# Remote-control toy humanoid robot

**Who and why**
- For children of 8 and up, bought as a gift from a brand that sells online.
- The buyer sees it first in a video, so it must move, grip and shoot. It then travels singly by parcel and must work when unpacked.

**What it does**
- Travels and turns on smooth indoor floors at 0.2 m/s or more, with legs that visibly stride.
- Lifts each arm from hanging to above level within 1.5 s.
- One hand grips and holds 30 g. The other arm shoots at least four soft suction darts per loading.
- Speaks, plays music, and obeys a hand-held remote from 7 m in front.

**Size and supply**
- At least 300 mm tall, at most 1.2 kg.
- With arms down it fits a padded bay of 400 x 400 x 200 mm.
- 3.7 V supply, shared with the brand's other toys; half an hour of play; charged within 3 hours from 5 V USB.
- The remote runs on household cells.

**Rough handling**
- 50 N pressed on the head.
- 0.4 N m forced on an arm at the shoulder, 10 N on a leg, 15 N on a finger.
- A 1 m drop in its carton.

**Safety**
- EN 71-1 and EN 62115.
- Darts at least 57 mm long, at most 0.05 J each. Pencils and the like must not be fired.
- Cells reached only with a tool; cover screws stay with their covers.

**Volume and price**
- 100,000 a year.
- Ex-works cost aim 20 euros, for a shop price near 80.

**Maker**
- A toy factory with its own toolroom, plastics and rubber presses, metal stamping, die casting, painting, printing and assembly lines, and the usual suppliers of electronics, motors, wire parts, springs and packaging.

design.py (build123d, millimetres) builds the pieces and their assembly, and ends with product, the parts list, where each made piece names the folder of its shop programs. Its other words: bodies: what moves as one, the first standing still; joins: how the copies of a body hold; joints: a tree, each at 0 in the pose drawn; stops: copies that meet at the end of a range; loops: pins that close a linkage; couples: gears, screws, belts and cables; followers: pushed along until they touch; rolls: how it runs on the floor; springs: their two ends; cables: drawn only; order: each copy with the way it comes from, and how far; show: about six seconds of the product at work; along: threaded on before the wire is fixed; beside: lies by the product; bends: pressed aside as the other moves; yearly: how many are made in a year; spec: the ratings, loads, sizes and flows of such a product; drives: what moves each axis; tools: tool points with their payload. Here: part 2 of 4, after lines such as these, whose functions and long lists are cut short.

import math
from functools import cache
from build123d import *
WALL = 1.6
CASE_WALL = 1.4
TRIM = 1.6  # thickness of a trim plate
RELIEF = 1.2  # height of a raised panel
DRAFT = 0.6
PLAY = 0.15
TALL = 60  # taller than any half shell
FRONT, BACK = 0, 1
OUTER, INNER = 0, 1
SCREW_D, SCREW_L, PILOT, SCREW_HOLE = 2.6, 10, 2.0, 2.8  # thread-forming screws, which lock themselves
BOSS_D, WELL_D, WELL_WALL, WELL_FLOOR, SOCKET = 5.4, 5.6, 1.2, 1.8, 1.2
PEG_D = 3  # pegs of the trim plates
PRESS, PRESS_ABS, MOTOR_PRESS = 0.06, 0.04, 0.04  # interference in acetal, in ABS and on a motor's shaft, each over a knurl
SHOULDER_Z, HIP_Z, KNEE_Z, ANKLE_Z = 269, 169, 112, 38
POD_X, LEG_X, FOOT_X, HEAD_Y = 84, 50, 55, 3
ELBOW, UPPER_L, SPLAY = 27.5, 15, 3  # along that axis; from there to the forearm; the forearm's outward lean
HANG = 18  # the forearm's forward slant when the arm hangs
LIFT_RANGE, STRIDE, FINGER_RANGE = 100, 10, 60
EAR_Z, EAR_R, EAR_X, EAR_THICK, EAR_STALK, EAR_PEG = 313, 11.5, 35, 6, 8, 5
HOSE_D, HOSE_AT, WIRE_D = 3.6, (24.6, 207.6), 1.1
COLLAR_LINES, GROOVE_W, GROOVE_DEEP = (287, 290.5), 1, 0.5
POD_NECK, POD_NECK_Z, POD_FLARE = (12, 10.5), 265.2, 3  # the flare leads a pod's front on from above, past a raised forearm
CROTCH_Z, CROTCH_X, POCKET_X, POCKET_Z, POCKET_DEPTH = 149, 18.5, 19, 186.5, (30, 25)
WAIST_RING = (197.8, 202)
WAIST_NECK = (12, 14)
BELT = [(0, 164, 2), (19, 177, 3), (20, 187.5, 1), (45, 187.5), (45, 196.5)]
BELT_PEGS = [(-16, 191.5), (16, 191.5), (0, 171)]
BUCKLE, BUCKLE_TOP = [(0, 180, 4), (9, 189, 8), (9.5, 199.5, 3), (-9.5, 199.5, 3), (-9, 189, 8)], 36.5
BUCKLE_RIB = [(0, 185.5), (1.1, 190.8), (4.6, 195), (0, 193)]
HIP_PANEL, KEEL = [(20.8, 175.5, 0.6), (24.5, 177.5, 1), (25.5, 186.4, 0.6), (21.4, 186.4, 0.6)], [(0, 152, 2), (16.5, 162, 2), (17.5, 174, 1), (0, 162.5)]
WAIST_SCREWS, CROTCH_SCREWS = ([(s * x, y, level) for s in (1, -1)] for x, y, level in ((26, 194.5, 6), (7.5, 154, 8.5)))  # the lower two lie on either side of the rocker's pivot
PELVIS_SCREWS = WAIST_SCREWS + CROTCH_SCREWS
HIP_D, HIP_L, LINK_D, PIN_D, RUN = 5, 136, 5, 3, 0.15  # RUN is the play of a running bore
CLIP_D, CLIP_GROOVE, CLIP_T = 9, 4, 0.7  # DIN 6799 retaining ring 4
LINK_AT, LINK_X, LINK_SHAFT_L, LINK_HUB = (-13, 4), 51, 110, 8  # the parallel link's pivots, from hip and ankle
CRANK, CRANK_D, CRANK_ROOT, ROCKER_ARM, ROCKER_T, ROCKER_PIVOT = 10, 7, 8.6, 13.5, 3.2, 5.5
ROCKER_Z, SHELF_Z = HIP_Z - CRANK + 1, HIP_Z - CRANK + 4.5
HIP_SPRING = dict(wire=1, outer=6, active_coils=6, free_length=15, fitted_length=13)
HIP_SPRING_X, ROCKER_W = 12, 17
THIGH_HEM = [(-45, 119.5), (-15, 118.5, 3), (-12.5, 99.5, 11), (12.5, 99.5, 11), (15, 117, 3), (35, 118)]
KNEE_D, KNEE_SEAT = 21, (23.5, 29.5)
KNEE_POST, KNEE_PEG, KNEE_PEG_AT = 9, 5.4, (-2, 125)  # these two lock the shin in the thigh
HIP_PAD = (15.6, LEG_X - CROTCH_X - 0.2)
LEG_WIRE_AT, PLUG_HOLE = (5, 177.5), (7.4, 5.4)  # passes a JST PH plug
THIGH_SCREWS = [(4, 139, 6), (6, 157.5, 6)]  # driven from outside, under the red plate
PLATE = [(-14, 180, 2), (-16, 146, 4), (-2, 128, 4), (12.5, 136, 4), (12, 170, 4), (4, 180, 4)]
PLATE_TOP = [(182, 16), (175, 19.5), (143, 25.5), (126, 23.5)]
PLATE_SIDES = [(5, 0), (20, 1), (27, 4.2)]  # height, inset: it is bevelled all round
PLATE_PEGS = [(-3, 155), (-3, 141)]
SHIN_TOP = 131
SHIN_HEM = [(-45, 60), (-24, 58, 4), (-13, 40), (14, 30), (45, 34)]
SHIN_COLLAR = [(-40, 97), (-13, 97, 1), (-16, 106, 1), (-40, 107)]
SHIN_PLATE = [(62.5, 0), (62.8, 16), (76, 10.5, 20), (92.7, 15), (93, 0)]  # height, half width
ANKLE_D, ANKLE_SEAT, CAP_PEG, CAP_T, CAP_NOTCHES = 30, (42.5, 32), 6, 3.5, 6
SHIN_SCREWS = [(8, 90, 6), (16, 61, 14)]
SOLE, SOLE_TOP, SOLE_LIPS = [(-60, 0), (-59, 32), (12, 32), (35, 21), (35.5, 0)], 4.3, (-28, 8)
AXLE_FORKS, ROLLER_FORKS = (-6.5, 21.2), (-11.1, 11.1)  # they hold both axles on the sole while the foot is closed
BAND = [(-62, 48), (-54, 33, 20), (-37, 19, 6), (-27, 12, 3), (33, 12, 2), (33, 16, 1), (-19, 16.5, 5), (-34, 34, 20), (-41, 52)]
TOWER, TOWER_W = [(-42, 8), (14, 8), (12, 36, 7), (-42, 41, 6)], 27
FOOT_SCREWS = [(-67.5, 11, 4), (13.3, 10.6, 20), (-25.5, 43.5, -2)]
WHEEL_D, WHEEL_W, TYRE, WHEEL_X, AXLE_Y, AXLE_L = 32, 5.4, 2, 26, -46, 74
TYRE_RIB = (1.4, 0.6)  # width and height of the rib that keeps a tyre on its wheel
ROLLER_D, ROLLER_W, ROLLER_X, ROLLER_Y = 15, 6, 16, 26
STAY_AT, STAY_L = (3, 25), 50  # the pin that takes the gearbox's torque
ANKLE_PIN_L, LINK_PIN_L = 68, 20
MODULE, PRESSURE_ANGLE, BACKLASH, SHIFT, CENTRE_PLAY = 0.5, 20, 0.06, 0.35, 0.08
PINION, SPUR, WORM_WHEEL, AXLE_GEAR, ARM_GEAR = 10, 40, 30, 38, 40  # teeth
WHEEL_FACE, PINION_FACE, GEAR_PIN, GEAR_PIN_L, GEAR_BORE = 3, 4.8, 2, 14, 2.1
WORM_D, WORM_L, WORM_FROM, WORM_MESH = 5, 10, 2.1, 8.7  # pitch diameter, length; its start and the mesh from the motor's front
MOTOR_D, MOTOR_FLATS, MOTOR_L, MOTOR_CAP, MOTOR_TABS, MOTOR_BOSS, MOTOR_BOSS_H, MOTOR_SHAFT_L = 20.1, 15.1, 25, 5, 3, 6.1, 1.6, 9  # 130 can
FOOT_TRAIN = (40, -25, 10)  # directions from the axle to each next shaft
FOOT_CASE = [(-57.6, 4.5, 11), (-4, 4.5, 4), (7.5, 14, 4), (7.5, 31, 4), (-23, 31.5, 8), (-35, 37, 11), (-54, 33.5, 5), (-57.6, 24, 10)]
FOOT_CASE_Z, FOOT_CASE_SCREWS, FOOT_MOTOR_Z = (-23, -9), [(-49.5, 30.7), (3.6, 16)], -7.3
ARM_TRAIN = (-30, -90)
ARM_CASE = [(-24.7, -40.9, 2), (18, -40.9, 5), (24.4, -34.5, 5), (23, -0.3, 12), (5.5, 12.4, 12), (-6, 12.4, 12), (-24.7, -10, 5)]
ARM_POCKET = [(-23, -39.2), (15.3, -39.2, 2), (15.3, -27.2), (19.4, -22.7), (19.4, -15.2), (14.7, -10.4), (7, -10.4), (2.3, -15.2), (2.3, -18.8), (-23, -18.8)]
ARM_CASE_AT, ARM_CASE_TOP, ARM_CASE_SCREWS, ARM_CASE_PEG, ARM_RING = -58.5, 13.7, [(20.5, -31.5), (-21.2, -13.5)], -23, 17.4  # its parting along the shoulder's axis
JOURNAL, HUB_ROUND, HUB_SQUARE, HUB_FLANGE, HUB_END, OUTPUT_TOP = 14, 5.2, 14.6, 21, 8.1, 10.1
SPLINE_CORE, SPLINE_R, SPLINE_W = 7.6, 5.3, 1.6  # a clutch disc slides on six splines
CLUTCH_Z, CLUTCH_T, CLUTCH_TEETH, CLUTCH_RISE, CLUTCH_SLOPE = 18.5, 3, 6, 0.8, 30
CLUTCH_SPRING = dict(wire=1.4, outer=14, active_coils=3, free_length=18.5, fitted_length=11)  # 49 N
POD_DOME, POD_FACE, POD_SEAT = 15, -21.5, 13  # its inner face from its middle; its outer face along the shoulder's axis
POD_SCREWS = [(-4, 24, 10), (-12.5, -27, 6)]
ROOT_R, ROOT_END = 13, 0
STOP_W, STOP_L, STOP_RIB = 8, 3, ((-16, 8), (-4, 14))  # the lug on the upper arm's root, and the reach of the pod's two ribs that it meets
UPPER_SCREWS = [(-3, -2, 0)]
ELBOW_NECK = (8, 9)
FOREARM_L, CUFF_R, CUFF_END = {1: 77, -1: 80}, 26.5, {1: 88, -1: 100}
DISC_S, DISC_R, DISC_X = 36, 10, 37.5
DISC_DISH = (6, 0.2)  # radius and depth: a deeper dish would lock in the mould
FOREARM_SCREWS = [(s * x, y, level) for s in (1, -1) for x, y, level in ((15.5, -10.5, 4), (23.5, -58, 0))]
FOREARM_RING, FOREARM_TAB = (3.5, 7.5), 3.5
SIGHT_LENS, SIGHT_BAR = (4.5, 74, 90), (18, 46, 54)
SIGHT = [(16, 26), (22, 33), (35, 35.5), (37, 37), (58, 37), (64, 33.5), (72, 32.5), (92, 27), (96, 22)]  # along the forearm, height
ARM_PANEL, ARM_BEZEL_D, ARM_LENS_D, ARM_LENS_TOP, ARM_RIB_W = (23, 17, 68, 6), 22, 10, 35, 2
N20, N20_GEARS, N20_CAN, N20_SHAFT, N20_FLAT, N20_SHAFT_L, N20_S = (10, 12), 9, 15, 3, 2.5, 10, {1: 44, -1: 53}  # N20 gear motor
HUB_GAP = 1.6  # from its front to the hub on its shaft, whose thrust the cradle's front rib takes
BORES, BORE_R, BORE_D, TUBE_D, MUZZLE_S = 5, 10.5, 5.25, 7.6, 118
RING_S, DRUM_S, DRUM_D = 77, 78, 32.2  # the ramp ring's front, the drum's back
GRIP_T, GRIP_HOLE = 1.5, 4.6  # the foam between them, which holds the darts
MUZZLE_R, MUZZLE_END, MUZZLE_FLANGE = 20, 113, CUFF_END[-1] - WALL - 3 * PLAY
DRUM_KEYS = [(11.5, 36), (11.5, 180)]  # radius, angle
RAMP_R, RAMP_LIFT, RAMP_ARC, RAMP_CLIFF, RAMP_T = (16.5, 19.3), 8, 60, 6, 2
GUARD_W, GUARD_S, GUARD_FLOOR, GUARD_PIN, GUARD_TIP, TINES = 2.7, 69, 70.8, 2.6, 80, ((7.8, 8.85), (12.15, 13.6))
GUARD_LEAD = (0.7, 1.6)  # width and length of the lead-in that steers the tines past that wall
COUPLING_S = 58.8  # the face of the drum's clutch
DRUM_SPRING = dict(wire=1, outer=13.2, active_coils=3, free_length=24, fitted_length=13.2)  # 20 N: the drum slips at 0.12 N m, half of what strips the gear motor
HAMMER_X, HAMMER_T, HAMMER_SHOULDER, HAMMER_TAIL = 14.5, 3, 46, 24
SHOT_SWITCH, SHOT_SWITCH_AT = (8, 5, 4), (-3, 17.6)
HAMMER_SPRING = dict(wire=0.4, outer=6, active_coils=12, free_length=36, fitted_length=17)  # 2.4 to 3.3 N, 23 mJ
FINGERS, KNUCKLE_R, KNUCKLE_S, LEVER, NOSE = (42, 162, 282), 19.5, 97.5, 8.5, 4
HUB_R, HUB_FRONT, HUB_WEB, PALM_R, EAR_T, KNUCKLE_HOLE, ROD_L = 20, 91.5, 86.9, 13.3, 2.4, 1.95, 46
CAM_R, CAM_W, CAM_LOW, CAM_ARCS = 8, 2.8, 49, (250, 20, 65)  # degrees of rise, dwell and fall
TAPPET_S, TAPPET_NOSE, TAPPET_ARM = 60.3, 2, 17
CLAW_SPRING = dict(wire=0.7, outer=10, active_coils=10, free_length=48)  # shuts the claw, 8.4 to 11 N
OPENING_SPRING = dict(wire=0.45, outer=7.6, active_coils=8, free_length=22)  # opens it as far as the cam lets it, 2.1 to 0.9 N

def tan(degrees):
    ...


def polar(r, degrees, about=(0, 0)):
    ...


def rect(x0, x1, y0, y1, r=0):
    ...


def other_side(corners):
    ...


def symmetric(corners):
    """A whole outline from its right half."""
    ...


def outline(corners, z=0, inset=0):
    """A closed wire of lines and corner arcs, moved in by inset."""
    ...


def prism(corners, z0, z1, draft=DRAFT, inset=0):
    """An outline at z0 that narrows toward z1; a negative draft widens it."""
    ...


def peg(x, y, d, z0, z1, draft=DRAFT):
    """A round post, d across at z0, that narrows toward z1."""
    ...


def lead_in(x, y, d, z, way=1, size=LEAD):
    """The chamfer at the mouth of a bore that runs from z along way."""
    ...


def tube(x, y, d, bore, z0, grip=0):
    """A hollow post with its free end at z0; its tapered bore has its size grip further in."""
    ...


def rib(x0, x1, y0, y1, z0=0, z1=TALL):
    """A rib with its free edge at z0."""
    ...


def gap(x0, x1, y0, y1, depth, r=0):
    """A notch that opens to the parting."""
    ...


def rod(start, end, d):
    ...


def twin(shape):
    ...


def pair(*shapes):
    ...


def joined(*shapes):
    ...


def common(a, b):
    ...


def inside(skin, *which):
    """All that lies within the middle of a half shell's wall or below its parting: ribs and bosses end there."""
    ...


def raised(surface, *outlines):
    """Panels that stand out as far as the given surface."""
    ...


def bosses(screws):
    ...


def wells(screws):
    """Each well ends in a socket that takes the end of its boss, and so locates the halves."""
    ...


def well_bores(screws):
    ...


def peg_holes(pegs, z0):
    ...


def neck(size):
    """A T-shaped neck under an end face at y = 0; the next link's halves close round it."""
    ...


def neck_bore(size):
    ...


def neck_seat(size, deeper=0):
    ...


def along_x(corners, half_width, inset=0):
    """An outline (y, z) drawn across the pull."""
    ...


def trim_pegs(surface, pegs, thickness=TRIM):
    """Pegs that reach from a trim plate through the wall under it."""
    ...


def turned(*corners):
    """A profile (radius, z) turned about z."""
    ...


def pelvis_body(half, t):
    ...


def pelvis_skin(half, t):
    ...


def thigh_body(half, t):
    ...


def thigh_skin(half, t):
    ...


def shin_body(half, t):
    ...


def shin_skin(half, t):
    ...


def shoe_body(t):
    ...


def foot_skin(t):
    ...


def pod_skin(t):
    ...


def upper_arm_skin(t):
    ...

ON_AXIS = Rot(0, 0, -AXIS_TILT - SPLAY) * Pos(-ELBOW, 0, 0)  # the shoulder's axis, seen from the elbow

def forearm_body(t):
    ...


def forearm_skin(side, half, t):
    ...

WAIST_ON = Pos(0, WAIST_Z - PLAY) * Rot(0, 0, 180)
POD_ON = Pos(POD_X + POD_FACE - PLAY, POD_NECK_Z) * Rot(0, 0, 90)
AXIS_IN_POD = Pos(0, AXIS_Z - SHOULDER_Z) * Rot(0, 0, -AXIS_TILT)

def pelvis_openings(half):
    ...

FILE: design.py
def pelvis_ribs(half):
    """The cheeks that carry both shafts, and the shelf for the rocker."""
    (ahead, above), crank, r = LINK_AT, HIP_Z - CRANK, CRANK_ROOT / 2
    low, high = HIP_Z + above - LINK_D / 2, HIP_Z + above + LINK_D / 2
    cheek = rib(CROTCH_X - 1.7, CROTCH_X - 0.1, CROTCH_Z, POCKET_Z - 5 if half == FRONT else high + 0.3)
    cheek = cheek.cut(rod((0, HIP_Z, 0), (30, HIP_Z, 0), HIP_D + 0.05), gap(ROCKER_ARM, 30, crank - r - 0.4, crank + r + 0.6, r + 2.3))  # the window is for the thigh's peg
    if half == FRONT:  # a slot for the link shaft, which a finger of the back half shuts
        cheek -= prism(rect(10, 30, low - 0.03, high + 0.03), LINK_D / 2 - ahead + 0.03, -1, -DRAFT)
    else:
        cheek += rib(CROTCH_X - 1.5, CROTCH_X - 0.3, HIP_Z + HIP_D / 2 + 0.2, high - 0.1, ahead + LINK_D / 2 + 0.03, 2)
    shelf = rib(1 - CROTCH_X, CROTCH_X - 1, SHELF_Z, SHELF_Z + WALL)
    return [*pair(cheek), shelf.cut(rod((0, SHELF_Z - 2, 0), (0, SHELF_Z + 4, 0), ROCKER_PIVOT + RUN), *pair(gap(ROCKER_ARM + 2, 30, crank, HIP_Z, r + 2.2)))]


def waist_ring(half):
    return raised(pelvis_body(half, -RELIEF), rect(-50, 50, *WAIST_RING))


def make_pelvis_front():
    seat = ROCKER_W / 2 + HIP_SPRING["fitted_length"]
    with BuildPart() as shell:
        add(pelvis_skin(FRONT, 0))
        add([waist_ring(FRONT), raised(pelvis_body(FRONT, -RELIEF / 2), HIP_PANEL, other_side(HIP_PANEL), symmetric(KEEL))])
        add(pelvis_skin(FRONT, WALL), mode=Mode.SUBTRACT)
        post = peg(HIP_SPRING_X, ROCKER_Z, 3.7, seat - 3, seat + 1, -DRAFT) + peg(HIP_SPRING_X, ROCKER_Z, HIP_SPRING["outer"], seat, TALL, -DRAFT) - peg(HIP_SPRING_X, ROCKER_Z, 1.8, seat - 4, TALL)
        webs = [rib(x - 1.5, x + 1.5, CROTCH_Z, y - 2, level + SOCKET + 0.2) for x, y, level in CROTCH_SCREWS]  # they tie the lower bosses to the floor
        webs += pair(rib(HIP_SPRING_X - 2.3, HIP_SPRING_X + 2.3, ROCKER_Z + 1.6, SHELF_Z + 0.5, seat + 0.2))  # and the springs' posts to the shelf
        add(common(joined(*bosses(PELVIS_SCREWS), *pelvis_ribs(FRONT), *pair(post), *webs), inside(pelvis_skin, FRONT)))
        add(prism(BUCKLE, BUCKLE_TOP - 0.6, TALL, 0, inset=2.6), mode=Mode.SUBTRACT)
        add(prism(symmetric(BUCKLE_RIB), BUCKLE_TOP - 0.7, BUCKLE_TOP, 0))
        add(neck(WAIST_NECK).moved(WAIST_ON))
        add(sum(pelvis_openings(FRONT), []), mode=Mode.SUBTRACT)
    return shell.part


def make_pelvis_back():
    with BuildPart() as shell:
        add(pelvis_skin(BACK, 0))
        add(waist_ring(BACK))
        add(pelvis_skin(BACK, WALL), mode=Mode.SUBTRACT)
        lower = [well - prism(rect(-20, 20, 140, CROTCH_Z + 1.4), -12, TALL) for well in wells(CROTCH_SCREWS)]  # flattened where they pass over the front half's floor
        add(common(joined(*wells(WAIST_SCREWS), *lower, *pelvis_ribs(BACK)), inside(pelvis_skin, BACK)))
        add(neck(WAIST_NECK).moved(WAIST_ON))
        add(sum(pelvis_openings(BACK), []), mode=Mode.SUBTRACT)
    return shell.part


def make_belt():
    with BuildPart() as belt:
        add(raised(pelvis_body(FRONT, -TRIM - PLAY), symmetric(BELT)))
        add(pelvis_body(FRONT, -PLAY), mode=Mode.SUBTRACT)
        add(prism(BUCKLE, 20, TALL, -DRAFT, inset=-0.2), mode=Mode.SUBTRACT)
        add(trim_pegs(lambda t: pelvis_body(FRONT, t), BELT_PEGS))
    return belt.part


def thigh_openings(half):
    windows = [prism([*THIGH_HEM, (35, 80), (-45, 80)], -1, TALL, -DRAFT), peg(0, HIP_Z, HIP_D + 0.1, HIP_PAD[half] - 10, TALL, -DRAFT), peg(0, KNEE_Z, CAP_PEG, KNEE_SEAT[half] - 6.5, TALL, -DRAFT)]
    if half == OUTER:
        return windows + peg_holes(PLATE_PEGS, 10) + well_bores(THIGH_SCREWS), [lead_in(0, HIP_Z, HIP_D + 0.1, HIP_PAD[half] - 9.5)]
    r, swing = math.hypot(*LINK_AT), math.radians(STRIDE)
    reach = r * math.sin(swing) + LINK_D / 2 + 0.02
    slot = prism(rect(-LINK_D / 2 - 0.5, LINK_D / 2 + 0.5, -reach, reach, 0.8), 16, TALL, 0)  # its ends stop the leg on the link shaft
    slot = slot.moved(Pos(0, HIP_Z) * Rot(0, 0, math.degrees(math.atan2(*LINK_AT[::-1]))) * Pos(r * (1 + math.cos(swing)) / 2, 0))
    (x, y), (wide, high) = LEG_WIRE_AT, PLUG_HOLE
    return [*windows, slot, prism(rect(x - wide / 2, x + wide / 2, y - high / 2, y + high / 2, 1), 14, TALL, -DRAFT), lead_in(0, HIP_Z, HIP_D + 0.3, HIP_PAD[half], -1)], []


@cache
def thigh(half):
    crank, tip, hip = (0, HIP_Z - CRANK), LEG_X - ROCKER_ARM + 2, HIP_PAD[half] - 9.5
    with BuildPart() as shell:
        add(thigh_skin(half, 0))
        add(peg(0, HIP_Z, 9.5, HIP_PAD[half], HIP_PAD[half] - 5, -DRAFT))
        if half == INNER:  # the peg that works the rocker flares to its root, and a rib ties it to the hip's pad
            r, root = CRANK_D / 2, CRANK_ROOT / 2
            add(turned((0, tip), (r - 0.5, tip), (r - 0.06, tip - 0.5), (r, tip - 4.3, 4), (root, HIP_PAD[half] - 0.5, 4), (root + 0.1, 20), (0, 20)).moved(Pos(*crank)))
            add(prism(rect(-0.8, 0.8, crank[1], HIP_Z), 20, HIP_PAD[half] - 0.6))
        add(thigh_skin(half, WALL), mode=Mode.SUBTRACT)
        posts = [peg(0, HIP_Z, HIP_D + 3.6, hip, TALL, -DRAFT), peg(0, KNEE_Z, KNEE_POST, KNEE_SEAT[half] - 5, TALL, -DRAFT), tube(*KNEE_PEG_AT, KNEE_PEG, 2, KNEE_SEAT[half] - 10.5)]
        if half == OUTER:
            x, y = LINK_AT[0], HIP_Z + LINK_AT[1]
            posts += [*wells(THIGH_SCREWS), rib(x - 0.7, x + 0.7, y - 4, y + 3, LINK_X - LEG_X + LINK_HUB / 2 + PLAY)]
        else:
            posts += [*bosses(THIGH_SCREWS), peg(*crank, CRANK_D, hip + 2, TALL, -DRAFT), rib(-0.8, 0.8, crank[1] + 2, HIP_Z - 2, hip + 2)]
        add(common(joined(*posts), inside(thigh_skin, half)))
        if half == INNER:
            add(peg(*crank, 3.2, tip - 1.8, hip - 1, -DRAFT), mode=Mode.SUBTRACT)
        add(sum(thigh_openings(half), []), mode=Mode.SUBTRACT)
    return shell.part


def plate_skin(t):
    top = [*PLATE_TOP, (PLATE_TOP[-1][0], 0), (PLATE_TOP[0][0], 0)]
    return common(Solid.make_loft([outline(PLATE, z, t + inset) for z, inset in PLATE_SIDES], ruled=True), along_x(top, 30, t))


@cache
def thigh_plate():
    with BuildPart() as plate:
        add(plate_skin(0))
        add(plate_skin(TRIM), mode=Mode.SUBTRACT)
        add(thigh_body(OUTER, -PLAY), mode=Mode.SUBTRACT)
        for (x, y), start in zip(PLATE_PEGS, (14, 16.5)):
            add(common(peg(x, y, PEG_D - 0.1, start, TALL, -DRAFT), plate_skin(TRIM / 2)))
    return plate.part


def shin_openings(half):
    hem = prism([*SHIN_HEM, (45, 0), (-45, 0)], -1, TALL, -DRAFT) - peg(0, ANKLE_Z, ANKLE_D + 4.6, -2, TALL + 1)
    bore = peg(0, ANKLE_Z, PIN_D + 0.05, ANKLE_SEAT[half] - 10, TALL, -DRAFT) + peg(0, ANKLE_Z, CAP_PEG + 0.03, ANKLE_SEAT[half] - 4, TALL, -DRAFT)
    knee = [peg(0, KNEE_Z, KNEE_POST + 0.2, 14, TALL, 0), peg(*KNEE_PEG_AT, KNEE_PEG + 0.25, 10, TALL, 0)]
    return [hem, prism(rect(-40, 40, SHIN_TOP, 150), -1, TALL, -DRAFT), bore, *knee, *(well_bores(SHIN_SCREWS) if half == INNER else [])], []


@cache
def shin(half):
    with BuildPart() as shell:
        add(shin_skin(half, 0))
        add(raised(shin_body(half, -1.6), SHIN_COLLAR))
        add(common(shin_body(half, -1.6), along_x(SHIN_PLATE, 15).moved(Pos(-25, 0))))
        add(shin_skin(half, WALL), mode=Mode.SUBTRACT)
        ankle = peg(0, ANKLE_Z, 8.6, TOWER_W + 1 + PLAY + (FOOT_X - LEG_X) * (1 if half == OUTER else -1), TALL, -DRAFT)
        add(common(joined(ankle, *(bosses if half == OUTER else wells)(SHIN_SCREWS)), inside(shin_skin, half)))
        add(sum(shin_openings(half), []), mode=Mode.SUBTRACT)
    return shell.part


def cap(d, notches=0):
    """A cap with a raised ring and a button, cemented in by its hollow peg."""
    r, stem = d / 2, CAP_PEG / 2
    with BuildPart() as piece:
        add(turned((0, CAP_T), (0.3 * r, CAP_T, 0.5), (0.36 * r, CAP_T - 1), (0.58 * r, CAP_T - 1), (0.66 * r, CAP_T, 0.5), (r - 1.2, CAP_T, 1), (r, 1.6), (r + 0.03, 0),
                   (r - 1.5, 0), (r - 1.6, 0.9), (stem, 0.9), (stem, -2.6), (stem - 0.4, -3), (1.2, -3), (1.2, 1.4), (0, 1.4)))
        for k in range(notches):
            add(rib(r / 2, r + 1, -GROOVE_W / 2, GROOVE_W / 2, CAP_T - 0.8, CAP_T + 1).rotate(Axis.Z, 360 * k / notches), mode=Mode.SUBTRACT)
    return piece.part


def make_knee_cap():
    return cap(KNEE_D - 0.5)


def make_ankle_cap():
    return cap(ANKLE_D - 0.5, CAP_NOTCHES)


def foot_openings(half):
    hatch = [(SOLE[0][0], -1), *SOLE[1:-1], (SOLE[-1][0], -1)]
    notches = [Solid.extrude(Plane.XZ * Face(outline(hatch)), (0, SOLE_TOP + 0.1, 0)), gap(LINK_AT[0] - 6.3, 4, 46, 60, 8.7 if half == INNER else 4.5)]
    return [peg(0, ANKLE_Z, PIN_D + RUN, 20, TALL, 0), *(well_bores(FOOT_SCREWS) if half == INNER else [])], notches


@cache
def foot(half):
    link = LINK_HUB / 2 + PLAY + (LINK_X - FOOT_X) * (1 if half == OUTER else -1)
    ledge = SOLE_TOP + 1.7
    with BuildPart() as shell:
        add(foot_skin(0))
        add(raised(shoe_body(-RELIEF), BAND))
        add(foot_skin(WALL), mode=Mode.SUBTRACT)
        bearings = [tube(AXLE_Y, WHEEL_D / 2, 6.6, PIN_D + RUN, WHEEL_X + WHEEL_W / 2 + 0.3, 5), tube(ROLLER_Y, ROLLER_D / 2, 5.6, PIN_D + RUN, ROLLER_X + ROLLER_W / 2 + 0.3, 4),
                    tube(*STAY_AT, 6, PIN_D + 0.05, 0.3 - FOOT_CASE_Z[0], 2), tube(LINK_AT[0], ANKLE_Z + LINK_AT[1], 6, PIN_D + 0.05, link, LINK_PIN_L / 2 - link), peg(0, ANKLE_Z, 6.4, TOWER_W - 4, TALL, -DRAFT)]
        keeper = rib(*SOLE_LIPS, ledge + 0.1, ledge + 1.3, SOLE[1][1] - 2)
        add(common(joined(*bearings, keeper, *(bosses if half == OUTER else wells)(FOOT_SCREWS)), inside(foot_skin)))
        add(sum(foot_openings(half), []), mode=Mode.SUBTRACT)
    return shell.part


def fork(x, y, high):
    """An upright plate whose flared slot takes an axle, with room to spare once the foot's bores carry it."""
    r = PIN_D / 2 + 0.2
    slot = [(y - r, high - r, r - 0.05), (y + r, high - r, r - 0.05), (y + r + 0.05, high + 1), (y + r + 1, high + 2.5), (y - r - 1, high + 2.5), (y - r - 0.05, high + 1)]
    return prism(rect(x - 0.8, x + 0.8, y - 4, y + 4), -0.5, high + 2) - along_x(slot, 40)


def make_sole():
    wide = SOLE[1][1]
    with BuildPart() as sole:
        with BuildSketch():
            add(Face(outline(symmetric([(x, y) for y, x in SOLE[1:-1]]), inset=PLAY)))
            for x, y, long, across_it in ((WHEEL_X, AXLE_Y, 24.5, WHEEL_W + 2), (ROLLER_X, ROLLER_Y, 15.5, ROLLER_W + 2)):  # 1 clear on each side; the axles float 0.3
                with Locations((-x, y), (x, y)):
                    Rectangle(across_it, long, mode=Mode.SUBTRACT)
        extrude(amount=-WALL)
        with Locations(*((s * wide, sum(SOLE_LIPS) / 2, 0.75) for s in (1, -1))):
            Box(3.6, SOLE_LIPS[1] - SOLE_LIPS[0], 1.5)  # lips that the foot's halves trap
        add([*(fork(x, AXLE_Y, WHEEL_D / 2 - SOLE_TOP) for x in AXLE_FORKS), *(fork(x, ROLLER_Y, ROLLER_D / 2 - SOLE_TOP) for x in ROLLER_FORKS)])
    return sole.part


def pod_openings(half):
    root = rod((ROOT_END + 1, 0, 0), (POD_SEAT + 1, 0, 0), 2 * ROOT_R + 0.3).moved(AXIS_IN_POD)
    notches, wide = [root, neck_seat(POD_NECK).moved(Pos(-POD_X, -SHOULDER_Z) * POD_ON)], POD_NECK[0] + PLAY
    if half == BACK:
        return well_bores(POD_SCREWS), notches
    flare = along_x(symmetric([(wide + POD_FLARE + 1, -1), (wide - 1, POD_FLARE + 1)]), WALL)
    return [], [*notches, flare.moved(Pos(POD_FACE + WALL / 2, POD_NECK_Z - SHOULDER_Z))]


def pod_stop(half):
    """The rib that the upper arm's lug meets: in the front half when the arm hangs, in the back half when it is fully raised."""
    turn, (start, end) = HANG if half == FRONT else 180 - HANG - LIFT_RANGE, ((ROOT_END + x, 0, 0) for x in (-STOP_L - 1, 1))
    swept = common(rod(start, end, 2 * ROOT_R + 0.8), prism(rect(-9, 9, -STOP_W / 2 - 0.15, 20), -20, 20, 0).moved(Rot(-turn, 0, 0)))
    return prism(rect(ROOT_END - STOP_L + 0.5, ROOT_END - 1, *STOP_RIB[half]), 0, TALL, -0.8).cut(swept, rod(start, end, HUB_SQUARE + 4.2)).moved(AXIS_IN_POD)


@cache
def pod(half):
    with BuildPart() as shell:
        add(pod_skin(0))
        add(pod_skin(WALL), mode=Mode.SUBTRACT)
        add(common(joined(pod_stop(half), *(bosses if half == FRONT else wells)(POD_SCREWS)), inside(pod_skin)))
        add(sum(pod_openings(half), []), mode=Mode.SUBTRACT)
    return shell.part


def upper_arm_openings(half):
    square = HUB_SQUARE / 2 + 0.08
    notches = [gap(ROOT_END - STOP_L - 1, ROOT_END + WALL + 0.1, -square, square, square).moved(ON_AXIS), neck_bore(ELBOW_NECK).moved(Pos(0, PLAY - UPPER_L))]
    return well_bores(UPPER_SCREWS) if half == BACK else [], notches


@cache
def upper_arm(half):
    with BuildPart() as shell:
        add(upper_arm_skin(0))
        add(upper_arm_skin(WALL), mode=Mode.SUBTRACT)
        stop = rib(ROOT_END + 2 * WALL + 0.4, ROOT_END + 2 * WALL + 1.6, -15, 15, 5).moved(ON_AXIS)  # behind the hub's flange
        add(common(joined(stop, *(bosses if half == FRONT else wells)(UPPER_SCREWS)), inside(upper_arm_skin)))
        if half == FRONT:
            lug = prism(rect(ROOT_END - STOP_L, ROOT_END + 1, -STOP_W / 2 - 0.1, STOP_W / 2 + 0.1), HUB_SQUARE / 2 - 1, TALL)
            add(common(lug, rod((ROOT_END - STOP_L - 1, 0, 0), (ROOT_END + 2, 0, 0), 2 * ROOT_R - 0.2)).moved(ON_AXIS))
        add(neck(ELBOW_NECK).moved(Pos(0, PLAY - UPPER_L)))
        add(sum(upper_arm_openings(half), []), mode=Mode.SUBTRACT)
    return shell.part


def sight_face():
    """The slope of the launcher's fin on which the red lens lies."""
    (s0, h0), (s1, h1) = SIGHT[-3:-1]
    middle = sum(SIGHT_LENS[1:]) / 2
    return Pos(0, -middle, h0 + (h1 - h0) * (middle - s0) / (s1 - s0)) * Rot(math.degrees(math.atan2(h0 - h1, s1 - s0)), 0, 0)


def forearm_openings(side, half):
    end, mouth = CUFF_END[side], (HUB_R if side > 0 else MUZZLE_R) + 0.2
    notches = [neck_seat(ELBOW_NECK).moved(Pos(0, PLAY)), rod((0, 3 - end, 0), (0, -end - 1, 0), 2 * mouth), rod((side * (DISC_X - 3), -DISC_S, 0), (side * (DISC_X + 1), -DISC_S, 0), HOSE_D + 0.1)]
    if half == BACK:
        return well_bores(FOREARM_SCREWS), notches
    step = peg(0, -DISC_S, ARM_BEZEL_D - 6, ARM_LENS_TOP - GROOVE_DEEP, TALL, -DRAFT)
    return [peg(0, -DISC_S, EAR_PEG + 0.1, ARM_LENS_TOP - 3, TALL, 0), step] * (side > 0), notches


def forearm_ribs(side, half):
    """The gear motor's boxed cradle, the guides of hammer or tappet, and the thrust ribs of ramp ring and muzzle."""
    front, rear = -N20_S[side], N20_GEARS + N20_CAN - N20_S[side]
    far = HAMMER_X + 4.6 if side < 0 else 6
    ribs = [rib(-6, 6, y - 0.6, y + 0.6, N20[1] / 2 + 0.05) for y in (front + 6, rear - 7)]
    ribs += [rib(-6, far, front - 1.4, front - 0.1) - rod((0, front + 1, 0), (0, front - 3, 0), 4.4), rib(-6, far, rear + 0.1, rear + 1.4) - gap(-3, 3, rear - 1, rear + 3, 5.4)]
    ribs += pair(rib(N20[0] / 2 + 0.1, N20[0] / 2 + 1.2, front - 1, rear + 1))
    if side > 0:
        ribs.append(rib(TAPPET_ARM - 2.5, TAPPET_ARM - 1.1, -TAPPET_S - LEVER - 1, -TAPPET_S + 4, 2 + PLAY))
        ribs += [rib(5, CAM_R, front - 1.3, front - 0.1), rib(CAM_R - 0.6, CAM_R + 2, front - HUB_GAP + 0.08, front + 1)]  # the pad that takes the tappet's push off the motor's shaft
        return ribs + (pair(rib(3.7, 5, -CUFF_END[side] + 1, -CUFF_END[side] + 5.5, HUB_R + 0.4)) if half == FRONT else [])
    (x, s), (long, wide, thick) = SHOT_SWITCH_AT, SHOT_SWITCH
    ribs[2] -= gap(HAMMER_X - 3 - PLAY, HAMMER_X + 3 + PLAY, front - 3, front + 1, HAMMER_T / 2 + PLAY)
    ribs[3] -= gap(HAMMER_X - 1.5 - PLAY, HAMMER_X + 1.5 + PLAY, rear - 1, rear + 3, HAMMER_T / 2 + PLAY)
    for at, bore in ((RING_S + 2 * PLAY, DRUM_D + 1), (MUZZLE_FLANGE - WALL - 1.5, 2 * MUZZLE_R - 2)):
        ribs.append(rib(-40, 40, -at - 1.2, -at) - rod((0, 1 - at, 0), (0, -at - 3, 0), bore))
    seat = gap(x - long, x + long, -s - wide / 2 - 0.05, -s + wide / 2 + 0.05, thick / 2 + 0.03)
    return ribs + [rib(x + at - 0.6, x + at + 0.6, -s - wide / 2 - 2, -s + wide / 2 + 2) - seat for at in (-2.8, 2.8)]


def forearm(side, half):
    with BuildPart() as shell:
        add(forearm_skin(side, half, 0))
        add(raised(forearm_body(-RELIEF), rect(-40, 40, -FOREARM_RING[1], -FOREARM_RING[0])))
        lugs = [prism(rect(-FOREARM_TAB, FOREARM_TAB, -13, -5, 1), 5, TALL), *pair(prism(rect(10, 40, -13, -5), 0, FOREARM_TAB))]  # four round the ring
        if half == FRONT:
            bar = rect(-SIGHT_BAR[0], SIGHT_BAR[0], -SIGHT_BAR[2], -SIGHT_BAR[1], 3.5) if side < 0 else rect(-ARM_RIB_W / 2 - 0.1, ARM_RIB_W / 2 + 0.1, 1 - ARM_PANEL[2], -DISC_S - 5)
            lugs.append(prism(bar, 20, TALL))
        add([common(forearm_body(-2 * RELIEF), lug) for lug in lugs])
        add(forearm_skin(side, half, WALL), mode=Mode.SUBTRACT)
        add(common(joined(*forearm_ribs(side, half), *(bosses if half == FRONT else wells)(FOREARM_SCREWS)), inside(forearm_skin, side, half)))
        if half == FRONT and side < 0:
            with Locations(sight_face()):
                Box(2 * SIGHT_LENS[0] + 0.3, SIGHT_LENS[2] - SIGHT_LENS[1] + 0.3, 1, mode=Mode.SUBTRACT)
        add(pair(rod((DISC_X - DISC_DISH[1], -DISC_S, 0), (DISC_X + 1, -DISC_S, 0), 2 * DISC_DISH[0])), mode=Mode.SUBTRACT)
        add(sum(forearm_openings(side, half), []), mode=Mode.SUBTRACT)
    return shell.part


def make_arm_lens():
    r, stem = ARM_LENS_D / 2, EAR_PEG / 2
    with BuildPart() as lens:
        add(turned((0, 2.9), (r / 2, 2.9, 5), (r, 1), (r, 0), (stem, 0), (stem, -2.4), (stem - 1.2, -2.4), (stem - 1.2, 0.6), (0, 0.6)))
    return lens.part


def make_sight_lens():
    with BuildPart() as lens:
        with BuildSketch():
            RectangleRounded(2 * SIGHT_LENS[0], SIGHT_LENS[2] - SIGHT_LENS[1], 2.5)
        extrude(amount=3)
        fillet(lens.edges().group_by(Axis.Z)[-1], 1.8)
    return lens.part


# Left and right: a half that lies behind its parting, or on the right, but not both, is the mirrored twin.

def make_left_thigh_outer():
    return thigh(OUTER)


def make_left_thigh_inner():
    return twin(thigh(INNER))


def make_right_thigh_outer():
    return twin(thigh(OUTER))


def make_right_thigh_inner():
    return thigh(INNER)


def make_left_shin_outer():
    return shin(OUTER)


def make_left_shin_inner():
    return twin(shin(INNER))


def make_right_shin_outer():
    return twin(shin(OUTER))


def make_right_shin_inner():
    return shin(INNER)


def make_left_foot_outer():
    return foot(OUTER)


def make_left_foot_inner():
    return twin(foot(INNER))


def make_right_foot_outer():
    return twin(foot(OUTER))


def make_right_foot_inner():
    return foot(INNER)


def make_left_pod_front():
    return pod(FRONT)


def make_left_pod_back():
    return twin(pod(BACK))


def make_right_pod_front():
    return twin(pod(FRONT))


def make_right_pod_back():
    return pod(BACK)


def make_left_upper_arm_front():
    return upper_arm(FRONT)

def make_left_upper_arm_back():
    return twin(upper_arm(BACK))


def make_right_upper_arm_front():
    return twin(upper_arm(FRONT))


def make_right_upper_arm_back():
    return upper_arm(BACK)


def make_left_thigh_plate():
    return thigh_plate()


def make_right_thigh_plate():
    return twin(thigh_plate())


def make_claw_arm_front():
    return forearm(1, FRONT)


def make_claw_arm_back():
    return twin(forearm(1, BACK))


def make_launcher_arm_front():
    return forearm(-1, FRONT)


def make_launcher_arm_back():
    return twin(forearm(-1, BACK))


# ======== Gear trains

def teeth(count, shift):
    """An involute gear's face, with a tooth on +x."""
    pressure, r = math.radians(PRESSURE_ANGLE), MODULE * count / 2
    base, root, tip = r * math.cos(pressure), r - MODULE * (1.25 - shift), r + MODULE * min(1 + shift, 1.2)

    def half(radius):
        roll = math.acos(min(base / radius, 1))
        return math.degrees((math.pi / 2 + 2 * shift * math.tan(pressure)) / count - BACKLASH / (2 * r) + math.tan(pressure) - pressure - math.tan(roll) + roll)

    edges = []
    for k in range(count):
        a = 360 * k / count
        up, down = ([polar(x, a + way * half(x)) for x in (root, base, 0.6 * base + 0.4 * tip, tip)] for way in (-1, 1))
        edges += [Edge.make_line(*up[:2]), Edge.make_three_point_arc(*up[1:]), Edge.make_line(up[3], down[3]), Edge.make_three_point_arc(*down[:0:-1]),
                  Edge.make_line(down[1], down[0]), Edge.make_line(down[0], polar(root, a + 360 / count - half(root)))]
    return Face(Wire(edges))


def centres(wheel):
    return MODULE * (PINION + wheel) / 2 + CENTRE_PLAY


def meshing(turn, wheel, toward):
    """How far a pinion is turned when it meshes with a turned wheel from that direction."""
    return toward + 180 + 180 / PINION - (turn - toward) * wheel / PINION


def compound_gear(count, shift):
    with BuildPart() as gear:
        extrude(teeth(count, shift), WHEEL_FACE, dir=(0, 0, 1))
        extrude(Pos(0, 0, WHEEL_FACE) * teeth(PINION, SHIFT), PINION_FACE, dir=(0, 0, 1))
        Cylinder(GEAR_BORE / 2, 20, mode=Mode.SUBTRACT)
        add([pin_mouth((0, 0), 0), pin_mouth((0, 0), WHEEL_FACE + PINION_FACE, -1)], mode=Mode.SUBTRACT)
    return gear.part


def make_spur_gear():
    return compound_gear(SPUR, -SHIFT)


def make_shoulder_gear():
    """The spur gear's shape; moulded in glass-filled nylon, like the output gear, it bears the clutch's slipping torque."""
    return compound_gear(SPUR, -SHIFT)


def make_worm_gear():
    return compound_gear(WORM_WHEEL, 0)


def make_pinion():
    with BuildPart() as gear:
        extrude(teeth(PINION, SHIFT), 4.4, dir=(0, 0, 1))
        Cylinder((GEAR_PIN - MOTOR_PRESS) / 2, 20, mode=Mode.SUBTRACT)
        add(lead_in(0, 0, GEAR_PIN, 0, 1, 0.3), mode=Mode.SUBTRACT)
    return gear.part


def make_axle_gear():
    with BuildPart() as gear:
        extrude(teeth(AXLE_GEAR, -SHIFT), 4.4, dir=(0, 0, 1))
        add(turned((3.6, 2), (7, 2), (7.1, 5), (3.5, 5)), mode=Mode.SUBTRACT)
        Cylinder((PIN_D - PRESS) / 2, 20, mode=Mode.SUBTRACT)
        add(lead_in(0, 0, PIN_D, 4.4, -1, 0.3), mode=Mode.SUBTRACT)
    return gear.part


def clutch_teeth(play):
    """Radial ridges under z = 0, with shallow flanks."""
    tip, root = 0.5 + play, 0.5 + 2 * play + (CLUTCH_RISE + 0.2) / tan(CLUTCH_SLOPE)
    flank = [(-root, 0.2), (-tip, -CLUTCH_RISE - play), (tip, -CLUTCH_RISE - play), (root, 0.2)]
    return [along_x(flank, 0.95 + 8 * play).moved(Rot(0, 0, 30 + 360 * k / CLUTCH_TEETH) * Pos(JOURNAL / 2 - 1, 0)) for k in range(CLUTCH_TEETH)]


def splines(z0, z1, draft, play=0):
    """They lie between the clutch's teeth."""
    w = SPLINE_W / 2 + play
    return [prism(rect(SPLINE_CORE / 2 - 0.6, SPLINE_R + play, -w, w), z0, z1, draft).rotate(Axis.Z, 360 * k / CLUTCH_TEETH) for k in range(CLUTCH_TEETH)]


def make_output_gear():
    top, r = OUTPUT_TOP, HUB_ROUND / 2 + 0.06
    with BuildPart() as gear:
        extrude(Pos(0, 0, top) * teeth(ARM_GEAR, -SHIFT), 4.6, dir=(0, 0, -1))
        add(turned((0, top - 5), (6.9, top - 5), (6.8, HUB_END), (0, HUB_END)), mode=Mode.SUBTRACT)
        add(turned((5, top), (JOURNAL / 2, top), (JOURNAL / 2 - 0.09, CLUTCH_Z), (5.09, CLUTCH_Z)))
        add(peg(0, 0, 2 * r, HUB_END - 0.1, top + 1, -DRAFT), mode=Mode.SUBTRACT)
        with Locations((0, 0, CLUTCH_Z)):
            add(clutch_teeth(0.05), mode=Mode.SUBTRACT)
    return gear.part


def make_clutch_disc():
    with BuildPart() as disc:
        with BuildSketch():
            Circle(JOURNAL / 2 + 0.5)
            Circle(SPLINE_CORE / 2 + 0.25, mode=Mode.SUBTRACT)
        extrude(amount=CLUTCH_T)
        add(clutch_teeth(0))
        add(splines(-1, CLUTCH_T + 1, 0, PLAY), mode=Mode.SUBTRACT)
    return disc.part


def make_shoulder_hub():
    web, seat = OUTPUT_TOP + 0.1, CLUTCH_Z + CLUTCH_T + CLUTCH_SPRING["fitted_length"]
    flange, side = ROOT_END + WALL + PLAY - ARM_CASE_AT, HUB_SQUARE / 2
    with BuildPart() as hub:
        add(peg(0, 0, HUB_ROUND, HUB_END, web, -DRAFT))
        add([peg(0, 0, SPLINE_CORE, web, seat, -DRAFT), *splines(CLUTCH_Z + 0.1, seat, -DRAFT)])
        add(peg(0, 0, JOURNAL - 0.2, seat, flange - 3, -DRAFT))
        add(prism(rect(-side, side, -side, side, 3), flange - 3, flange, 0))
        add(peg(0, 0, HUB_FLANGE, flange, flange + WALL, 0))
        add(peg(0, 0, JOURNAL - 3.8, seat + WALL, flange + 3, -DRAFT), mode=Mode.SUBTRACT)
        add(peg(0, 0, 4, HUB_END + SCREW_L, seat + 3, -DRAFT), mode=Mode.SUBTRACT)
        add(peg(0, 0, PILOT + 0.1, HUB_END, seat, 0.6), mode=Mode.SUBTRACT)
    return hub.part


ARM_SPUR = polar(centres(ARM_GEAR), ARM_TRAIN[0])
ARM_WORM_GEAR = polar(centres(SPUR), ARM_TRAIN[1], ARM_SPUR)
ARM_MOTOR = (ARM_WORM_GEAR[0] - WORM_MESH, ARM_WORM_GEAR[1] - MODULE * WORM_WHEEL / 2 - WORM_D / 2 - 0.04)
ARM_SPUR_Z, ARM_WORM_GEAR_Z, MOTOR_BED = 2.2, -WHEEL_FACE / 2, MOTOR_FLATS / 2 + 0.05
ARM_PINS = (ARM_SPUR, -1), (ARM_WORM_GEAR, -5)  # each end lies 2.5 or more in its socket


def pin_socket(at, z):
    """A gear's pin is shut in between blind sockets of a case and its lid."""
    return peg(*at, GEAR_PIN + 0.05, z - 0.03, z + GEAR_PIN_L + 0.03, 0)


def pin_mouth(at, z, way=1):
    return lead_in(*at, GEAR_PIN + 0.05, z, way, 0.3)


def motor_yoke(z):
    """Half the wall that takes the motor's boss."""
    x, y = ARM_MOTOR
    return prism(rect(x + 0.1, x + 1.4, y - 11, y + 4.4), 0, z, -DRAFT) - rod((x - 1, y, 0), (x + 3, y, 0), MOTOR_BOSS + 0.1)


def lead_notch():
    x, y = ARM_MOTOR[0] - MOTOR_L, ARM_MOTOR[1]
    return prism(rect(x - 3, x + 0.5, y - 8, y + 8), -3.2, 0, -DRAFT) + prism(rect(x - 3, x + 0.5, y - 8, y + 8), 3.2, 0, -DRAFT)


def make_arm_case():
    with BuildPart() as case:
        add(prism(ARM_CASE, 0, -CASE_WALL, 0))
        add(prism(ARM_POCKET, -MOTOR_BED - CASE_WALL, -1, -DRAFT, inset=-CASE_WALL))
        add(prism(ARM_POCKET, -MOTOR_BED, 1, -DRAFT), mode=Mode.SUBTRACT)
        add(motor_yoke(-MOTOR_BED - 0.5))
        add([peg(*ARM_WORM_GEAR, 4.2, ARM_WORM_GEAR_Z - PLAY, -MOTOR_BED - 0.5, -DRAFT), peg(*ARM_SPUR, 4, -0.5, ARM_SPUR_Z - PLAY, 0), peg(*ARM_SPUR, 5, -0.5, -2.2, 0)])
        add([*(pin_socket(*pin) for pin in ARM_PINS), pin_mouth(ARM_SPUR, ARM_SPUR_Z - PLAY, -1), pin_mouth(ARM_WORM_GEAR, ARM_WORM_GEAR_Z - PLAY, -1), lead_notch()], mode=Mode.SUBTRACT)
        with Locations(*ARM_CASE_SCREWS):
            Cylinder(SCREW_HOLE / 2, 2 * CASE_WALL, mode=Mode.SUBTRACT)
    return case.part


def arm_lid_skin(t):
    return prism(ARM_CASE, -bool(t), ARM_CASE_TOP - t, inset=t)


def journal_bore():
    return peg(0, 0, JOURNAL + 0.14, OUTPUT_TOP - 0.5, CLUTCH_Z + 1, -DRAFT)


def make_arm_case_lid():
    (x, y), ceiling = ARM_MOTOR, ARM_CASE_TOP - 0.5
    gear_tops = [(at, z + WHEEL_FACE + PINION_FACE + PLAY) for at, z in ((ARM_SPUR, ARM_SPUR_Z), (ARM_WORM_GEAR, ARM_WORM_GEAR_Z))]
    with BuildPart() as lid:
        add(arm_lid_skin(0))
        add(arm_lid_skin(CASE_WALL), mode=Mode.SUBTRACT)
        add([motor_yoke(ceiling), *(rib(x - at, x - at + 1.2, y - 6, y + 6, MOTOR_BED, ceiling) for at in (5, 17))])
        add([*(peg(*at, 4.6, z, ceiling, -DRAFT) for at, z in gear_tops), *(peg(*at, BOSS_D, 0, ceiling, -DRAFT) for at in ARM_CASE_SCREWS)])
        add([peg(0, 0, ARM_RING - 0.4, OUTPUT_TOP + 0.2, ceiling, -DRAFT), rib(JOURNAL / 2, centres(ARM_GEAR), -0.7, 0.7, OUTPUT_TOP + 0.4, ceiling).rotate(Axis.Z, ARM_TRAIN[0])])  # the rib ties the loaded pin to the bearing
        add([peg(0, 0, ARM_RING, ceiling, CLUTCH_Z - 0.3), peg(0, ARM_CASE_PEG, 5, ceiling, ARM_CASE_TOP + 3, 0)])  # these lie in the torso's bulkhead
        add([journal_bore(), peg(0, ARM_CASE_PEG, 2.4, ARM_CASE_TOP, 20, 0), *(pin_socket(*pin) for pin in ARM_PINS), *(pin_mouth(*top) for top in gear_tops),
             *(peg(*at, PILOT + 0.06, 0, ARM_CASE_TOP - CASE_WALL) for at in ARM_CASE_SCREWS), lead_notch()], mode=Mode.SUBTRACT)
    return lid.part


AXLE = (AXLE_Y, WHEEL_D / 2)
FOOT_SLOW = polar(centres(AXLE_GEAR), FOOT_TRAIN[0], AXLE)
FOOT_FAST = polar(centres(SPUR), FOOT_TRAIN[1], FOOT_SLOW)
FOOT_MOTOR = polar(centres(SPUR) - CENTRE_PLAY, FOOT_TRAIN[2], FOOT_FAST)
FOOT_FAST_Z, FOOT_SLOW_Z, AXLE_GEAR_Z = -9.2, -12.8, -20.6  # the faces of the wheels
FOOT_PINS = (FOOT_SLOW, FOOT_CASE_Z[0] + 0.7), (FOOT_FAST, FOOT_CASE_Z[0] + 2.7)


def foot_case_skin(t):
    floor, rim = FOOT_CASE_Z
    return prism(FOOT_CASE, rim + bool(t), floor + t, inset=t)


def pinion_room():
    return peg(*FOOT_MOTOR, 7, FOOT_MOTOR_Z - MOTOR_BOSS_H - 0.1, FOOT_CASE_Z[0] - 1, -DRAFT)


def motor_collar():
    """A post, open toward the gear, whose bore pilots the motor's boss and whose end stops its front."""
    face, floor, bore = FOOT_MOTOR_Z - 0.05, FOOT_CASE_Z[0] + 0.5, MOTOR_BOSS + 0.15
    collar = peg(0, 0, 10, face, floor, -DRAFT).cut(peg(0, 0, bore, face, floor, 0), lead_in(0, 0, bore, face, -1, 0.3), prism(rect(-9, -1.85, -9, 9), face + 1, floor - 1))
    return collar.moved(Pos(*FOOT_MOTOR) * Rot(0, 0, FOOT_TRAIN[2]))


def make_foot_case():
    floor, rim = FOOT_CASE_Z[0] + 0.5, FOOT_CASE_Z[1]
    under = WHEEL_FACE + PINION_FACE + PLAY
    with BuildPart() as case:
        add(foot_case_skin(0))
        add(foot_case_skin(CASE_WALL), mode=Mode.SUBTRACT)
        add([peg(*FOOT_FAST, 4, FOOT_FAST_Z - under, floor, -DRAFT), peg(*FOOT_SLOW, 4, FOOT_SLOW_Z - under, floor, 0), peg(*AXLE, 6.5, AXLE_GEAR_Z - PLAY, floor, 0)])
        add([motor_collar(), *(peg(*at, BOSS_D, rim, floor, -DRAFT) for at in FOOT_CASE_SCREWS)])
        add([*(pin_socket(*pin) for pin in FOOT_PINS), *(peg(*at, PILOT + 0.06, rim, floor + 1) for at in FOOT_CASE_SCREWS),
             peg(*AXLE, PIN_D + RUN, floor - 1, rim, 0), peg(*STAY_AT, PIN_D + 0.05, floor - 1, rim, 0), pinion_room()], mode=Mode.SUBTRACT)
        add([pin_mouth(FOOT_FAST, FOOT_FAST_Z - under, -1), pin_mouth(FOOT_SLOW, FOOT_SLOW_Z - under, -1), lead_in(*AXLE, PIN_D + RUN, AXLE_GEAR_Z - PLAY, -1, 0.3)], mode=Mode.SUBTRACT)
    return case.part


def motor_cup(t):
    (x, y), rear = FOOT_MOTOR, FOOT_MOTOR_Z + MOTOR_L + 0.05
    wide, high = MOTOR_D / 2 + 0.03, MOTOR_FLATS / 2 + 0.03
    return prism(rect(x - wide, x + wide, y - high, y + high, 3), rear + CASE_WALL - t, FOOT_CASE_Z[1] - bool(t), -DRAFT, inset=t - CASE_WALL + 0.04)


def make_foot_case_lid():
    (x, y), rim = FOOT_MOTOR, FOOT_CASE_Z[1]
    with BuildPart() as lid:
        add(prism(FOOT_CASE, rim, rim + CASE_WALL, 0))
        add([motor_cup(0), peg(*FOOT_FAST, 4.6, rim + 0.5, FOOT_PINS[1][1] + GEAR_PIN_L + 1)])
        add(motor_cup(CASE_WALL), mode=Mode.SUBTRACT)
        add(peg(*FOOT_SLOW, 4, FOOT_SLOW_Z + PLAY, rim + 0.5, -DRAFT))
        add(prism(rect(x - 8.2, x + 8.2, y - 3.2, y + 3.2, 1), FOOT_MOTOR_Z + MOTOR_L - 1, 30, 0), mode=Mode.SUBTRACT)  # for the terminals and the rear bearing
        add([*(pin_socket(*pin) for pin in FOOT_PINS), pin_mouth(FOOT_FAST, rim), pin_mouth(FOOT_SLOW, FOOT_SLOW_Z + PLAY), lead_in(*AXLE, PIN_D + RUN, rim, 1, 0.3)], mode=Mode.SUBTRACT)
        holes = [(AXLE, PIN_D + RUN), (STAY_AT, PIN_D + 0.05), *((at, SCREW_HOLE) for at in FOOT_CASE_SCREWS)]
        add([peg(*at, d, rim - 5, rim + CASE_WALL, 0) for at, d in holes], mode=Mode.SUBTRACT)
    return lid.part


def wheel(d, wide, *rim):
    """A dished wheel, pressed on its axle from the dished side; its flat side is at z = wide / 2."""
    r, h, bore = d / 2, wide / 2, (PIN_D - PRESS) / 2
    with BuildPart() as piece:
        add(turned((bore, h), *rim, (r - 0.07, -h), (r - 1.6, -h), (r - 1.7, h - 1.8), (3.2, h - 1.8), (3.1, -h), (bore + 0.3, -h), (bore, 0.3 - h)))
    return piece.part


def make_wheel():
    r, (wide, high) = WHEEL_D / 2 - TYRE, TYRE_RIB
    return wheel(2 * r, WHEEL_W, (r - 0.07, WHEEL_W / 2), (r, wide / 2), (r + high, wide / 2), (r + high, -wide / 2), (r, -wide / 2))


def make_roller():
    return wheel(ROLLER_D, ROLLER_W, (ROLLER_D / 2, ROLLER_W / 2))


def make_tyre():
    """Stretched over its wheel; the rib lies in its groove."""
    r, seat, h, (wide, high) = WHEEL_D / 2, WHEEL_D / 2 - TYRE - 0.3, WHEEL_W / 2, TYRE_RIB
    half = [(seat + high, wide / 2), (seat, wide / 2 + 0.2), (seat, h), (r - 0.5, h), (r, h - 0.5)]
    with BuildPart() as tyre:
        add(turned(*half, *((x, -z) for x, z in half[::-1])))
    return tyre.part


# ======== Legs' linkage

def make_leg_link():
    long, h = HIP_Z - ANKLE_Z, LINK_HUB / 2
    with BuildPart() as link:
        with Locations((0, long / 2)):
            Box(7.6, long, 2.6)
        add([prism(rect(-1, 1, 0, long), 0, way * (h - 0.2)) for way in (1, -1)])  # ribs against buckling
        for y, d, hub in ((0, PIN_D, 8), (long, LINK_D, 9)):
            add([peg(0, y, hub, 0, way * h) for way in (1, -1)])
            add([peg(0, y, d + RUN, -h, h, 0), *(lead_in(0, y, d + RUN, -way * h, way, 0.7) for way in (1, -1))], mode=Mode.SUBTRACT)
    return link.part


def make_rocker():
    arm, jaw, back, x = ROCKER_ARM, CRANK_D / 2 + 0.03, ROCKER_W / 2, HIP_SPRING_X
    fork = [(arm + 2, back, 1.5), (arm + 2, jaw + 0.9), (arm, jaw - 0.2, 3), (arm - 2, jaw + 0.8), (arm - 2.9, jaw + 0.8, 0.6)]
    down, up = ROCKER_Z - CROTCH_Z, SHELF_Z - ROCKER_Z
    with BuildPart() as rocker:
        with BuildSketch():
            add(Face(outline(symmetric([*fork, *((c[0], -c[1], *c[2:]) for c in fork[::-1])]))))
        extrude(amount=ROCKER_T / 2, both=True)
        add([peg(0, 0, ROCKER_PIVOT + 2, 0, up - PLAY, 0), peg(0, 0, ROCKER_PIVOT, 0, up + 2, 0), peg(0, 0, ROCKER_PIVOT + 1.1, 0, WALL + PLAY - down), peg(0, 0, ROCKER_PIVOT, 0, 0.2 - down, 0)])
        add(pair(rod((x, 1 - back, 0), (x, -back - 2.5, 0), 3.7)))  # spigots for the springs
        add(peg(0, 0, 2.6, up + 3, -down), mode=Mode.SUBTRACT)
    return rocker.part


def wire_pin(d, long):
    """Bright wire, cut to length and chamfered."""
    with BuildPart() as pin:
        Cylinder(d / 2, long)
        chamfer(pin.edges().filter_by(GeomType.CIRCLE), 0.3)
    return pin.part


CLIP_X = LEG_X + HIP_PAD[OUTER] + PLAY
CLIP_GROOVES = [(CLIP_X - 0.05, CLIP_X + CLIP_T + 0.05), (-CLIP_X - CLIP_T - 0.05, 0.05 - CLIP_X)]


def make_hip_shaft():
    with BuildPart() as shaft:
        add(wire_pin(HIP_D, HIP_L))
        add([turned(*rect(CLIP_GROOVE / 2, HIP_D, *groove)) for groove in CLIP_GROOVES], mode=Mode.SUBTRACT)
    return shaft.part


def make_link_shaft():
    return wire_pin(LINK_D, LINK_SHAFT_L)


def make_axle():
    """Knurled under its gear and wheels."""
    return wire_pin(PIN_D, AXLE_L)


def make_roller_axle():
    """Knurled under its rollers."""
    return wire_pin(PIN_D, STAY_L)


def make_stay_pin():
    return wire_pin(PIN_D, STAY_L)


def make_ankle_pin():
    return wire_pin(PIN_D, ANKLE_PIN_L)


def coil(spring):
    with BuildPart() as piece:
        with BuildSketch():
            Circle(spring["outer"] / 2)
            Circle(spring["outer"] / 2 - spring["wire"], mode=Mode.SUBTRACT)
        extrude(amount=spring["fitted_length"])
    return piece.part


def make_hip_spring():
    return coil(HIP_SPRING)


def make_clutch_spring():
    return coil(CLUTCH_SPRING)


def make_hammer_spring():
    return coil(HAMMER_SPRING)


def make_drum_spring():
    return coil(DRUM_SPRING)


def make_claw_spring():
    return coil(CLAW_SPRING)


def make_opening_spring():
    return coil(OPENING_SPRING)


# ======== Launcher; z runs along the forearm

GRIP_HOLES = [(0, 0, SPLINE_CORE + 0.4), *((*polar(*at), 3) for at in DRUM_KEYS), *((*polar(BORE_R, 360 * k / BORES), GRIP_HOLE) for k in range(BORES))]


def d_bore(z0, z1):
    """The N20's D shaft, 3 by 2.5, with a lead-in. The flat carries the torque, and ribs take the thrust."""
    return peg(0, 0, N20_SHAFT - 0.03, z0, z1, 0) - Solid.make_box(4, 2, z1 - z0, Plane((-2, N20_FLAT - N20_SHAFT / 2, z0))) + peg(0, 0, N20_SHAFT + 0.7, z0, z0 + 1, 15)


def make_drum_coupling():
    """Drives the ramp ring through a clutch disc; ring and drum turn on its spindle when that slips."""
    start, shaft_end, end = N20_S[-1] + HUB_GAP, N20_S[-1] + N20_SHAFT_L + 0.5, DRUM_S + RAMP_T
    with BuildPart() as coupling:
        add([peg(0, 0, 6, start, COUPLING_S - 1, -DRAFT), peg(0, 0, JOURNAL, COUPLING_S - 2.4, COUPLING_S, 0)])
        with Locations((0, 0, COUPLING_S)):
            add(clutch_teeth(0.05), mode=Mode.SUBTRACT)
        add(peg(0, 0, HUB_ROUND + 0.4, COUPLING_S, end))
        add([d_bore(start, shaft_end), peg(0, 0, PILOT + 0.1, end, shaft_end + 1.5)], mode=Mode.SUBTRACT)
    return coupling.part


def dart_pockets():
    return [peg(*polar(BORE_R, 360 * k / BORES), BORE_D, GUARD_FLOOR, RING_S + 1, -DRAFT) for k in range(BORES)]


def make_ramp_ring():
    (inner, outer), back, hub_end = RAMP_R, RING_S - RAMP_T, COUPLING_S + 0.1
    chord = (inner + outer) / 2 * math.sin(math.radians(RAMP_ARC / 2))
    band = turned((inner, back + 0.5), (inner + 0.12, back - 11), (outer - 0.12, back - 11), (outer, back + 0.5))
    slope = along_x([(chord, back), (-1.5 * chord, back - 1.25 * RAMP_LIFT), (-1.5 * chord, back + 1), (chord, back + 1)], 8).moved(Rot(0, 0, RAMP_CLIFF + RAMP_ARC / 2) * Pos(outer - 4, 0))
    cliff = along_x([(0, back), (0.2, back - 12), (-12, back - 12), (-12, back + 2), (0, back + 2)], 12).moved(Rot(0, 0, RAMP_CLIFF) * Pos(outer - 4, 0))
    near, far, (lead, lead_l) = BORE_R - GUARD_W / 2, BORE_R + GUARD_W / 2, GUARD_LEAD
    with BuildPart() as ring:
        add(peg(0, 0, 2 * outer + 1.4, back, RING_S, 0))
        add([peg(0, 0, SPLINE_CORE + 0.2, hub_end, back, -DRAFT), *splines(hub_end, back, -DRAFT), peg(0, 0, SPLINE_CORE, RING_S, DRUM_S, 0)])
        with PolarLocations(0, BORES):
            add(common(band, slope) - cliff)
        add(turned((near, GUARD_S + lead_l), (near + lead, GUARD_S), (far - lead, GUARD_S), (far, GUARD_S + lead_l), (far + 0.07, back), (near - 0.07, back)))
        add([*dart_pockets(), peg(0, 0, HUB_ROUND + 0.55, hub_end, DRUM_S)], mode=Mode.SUBTRACT)
        with PolarLocations(BORE_R, BORES):
            add(turned((0, GUARD_FLOOR), (GUARD_PIN / 2, GUARD_FLOOR), (GUARD_PIN / 2 - 0.1, GUARD_TIP - 0.6), (GUARD_PIN / 2 - 0.5, GUARD_TIP), (0, GUARD_TIP)))
        add([peg(*polar(*at), 2.5, RING_S, DRUM_S + RAMP_T, 0) for at in DRUM_KEYS])
    return ring.part


def half_bore(mouth):
    """A barrel narrows from both ends to a waist that guides the dart."""
    return peg(0, 0, BORE_D, (DRUM_S + MUZZLE_S) / 2, mouth, -DRAFT)


def make_drum():
    with BuildPart() as drum:
        add(peg(0, 0, DRUM_D, DRUM_S, DRUM_S + RAMP_T, 0))
        with PolarLocations(BORE_R, BORES):
            add(peg(0, 0, TUBE_D, MUZZLE_S, DRUM_S + 1, -DRAFT))
            add([half_bore(DRUM_S), half_bore(MUZZLE_S)], mode=Mode.SUBTRACT)
        add([peg(0, 0, HUB_ROUND + 0.15, DRUM_S, DRUM_S + RAMP_T, 0), *(peg(*polar(*at), 2.6, DRUM_S, DRUM_S + RAMP_T, 0) for at in DRUM_KEYS)], mode=Mode.SUBTRACT)
    return drum.part


def make_dart_grip():
    """Drawn free; the drum squeezes it by a third."""
    with BuildPart() as grip:
        with BuildSketch():
            Circle(DRUM_D / 2)
            for x, y, d in GRIP_HOLES:
                with Locations((x, y)):
                    Circle(d / 2, mode=Mode.SUBTRACT)
        extrude(amount=GRIP_T)
    return grip.part
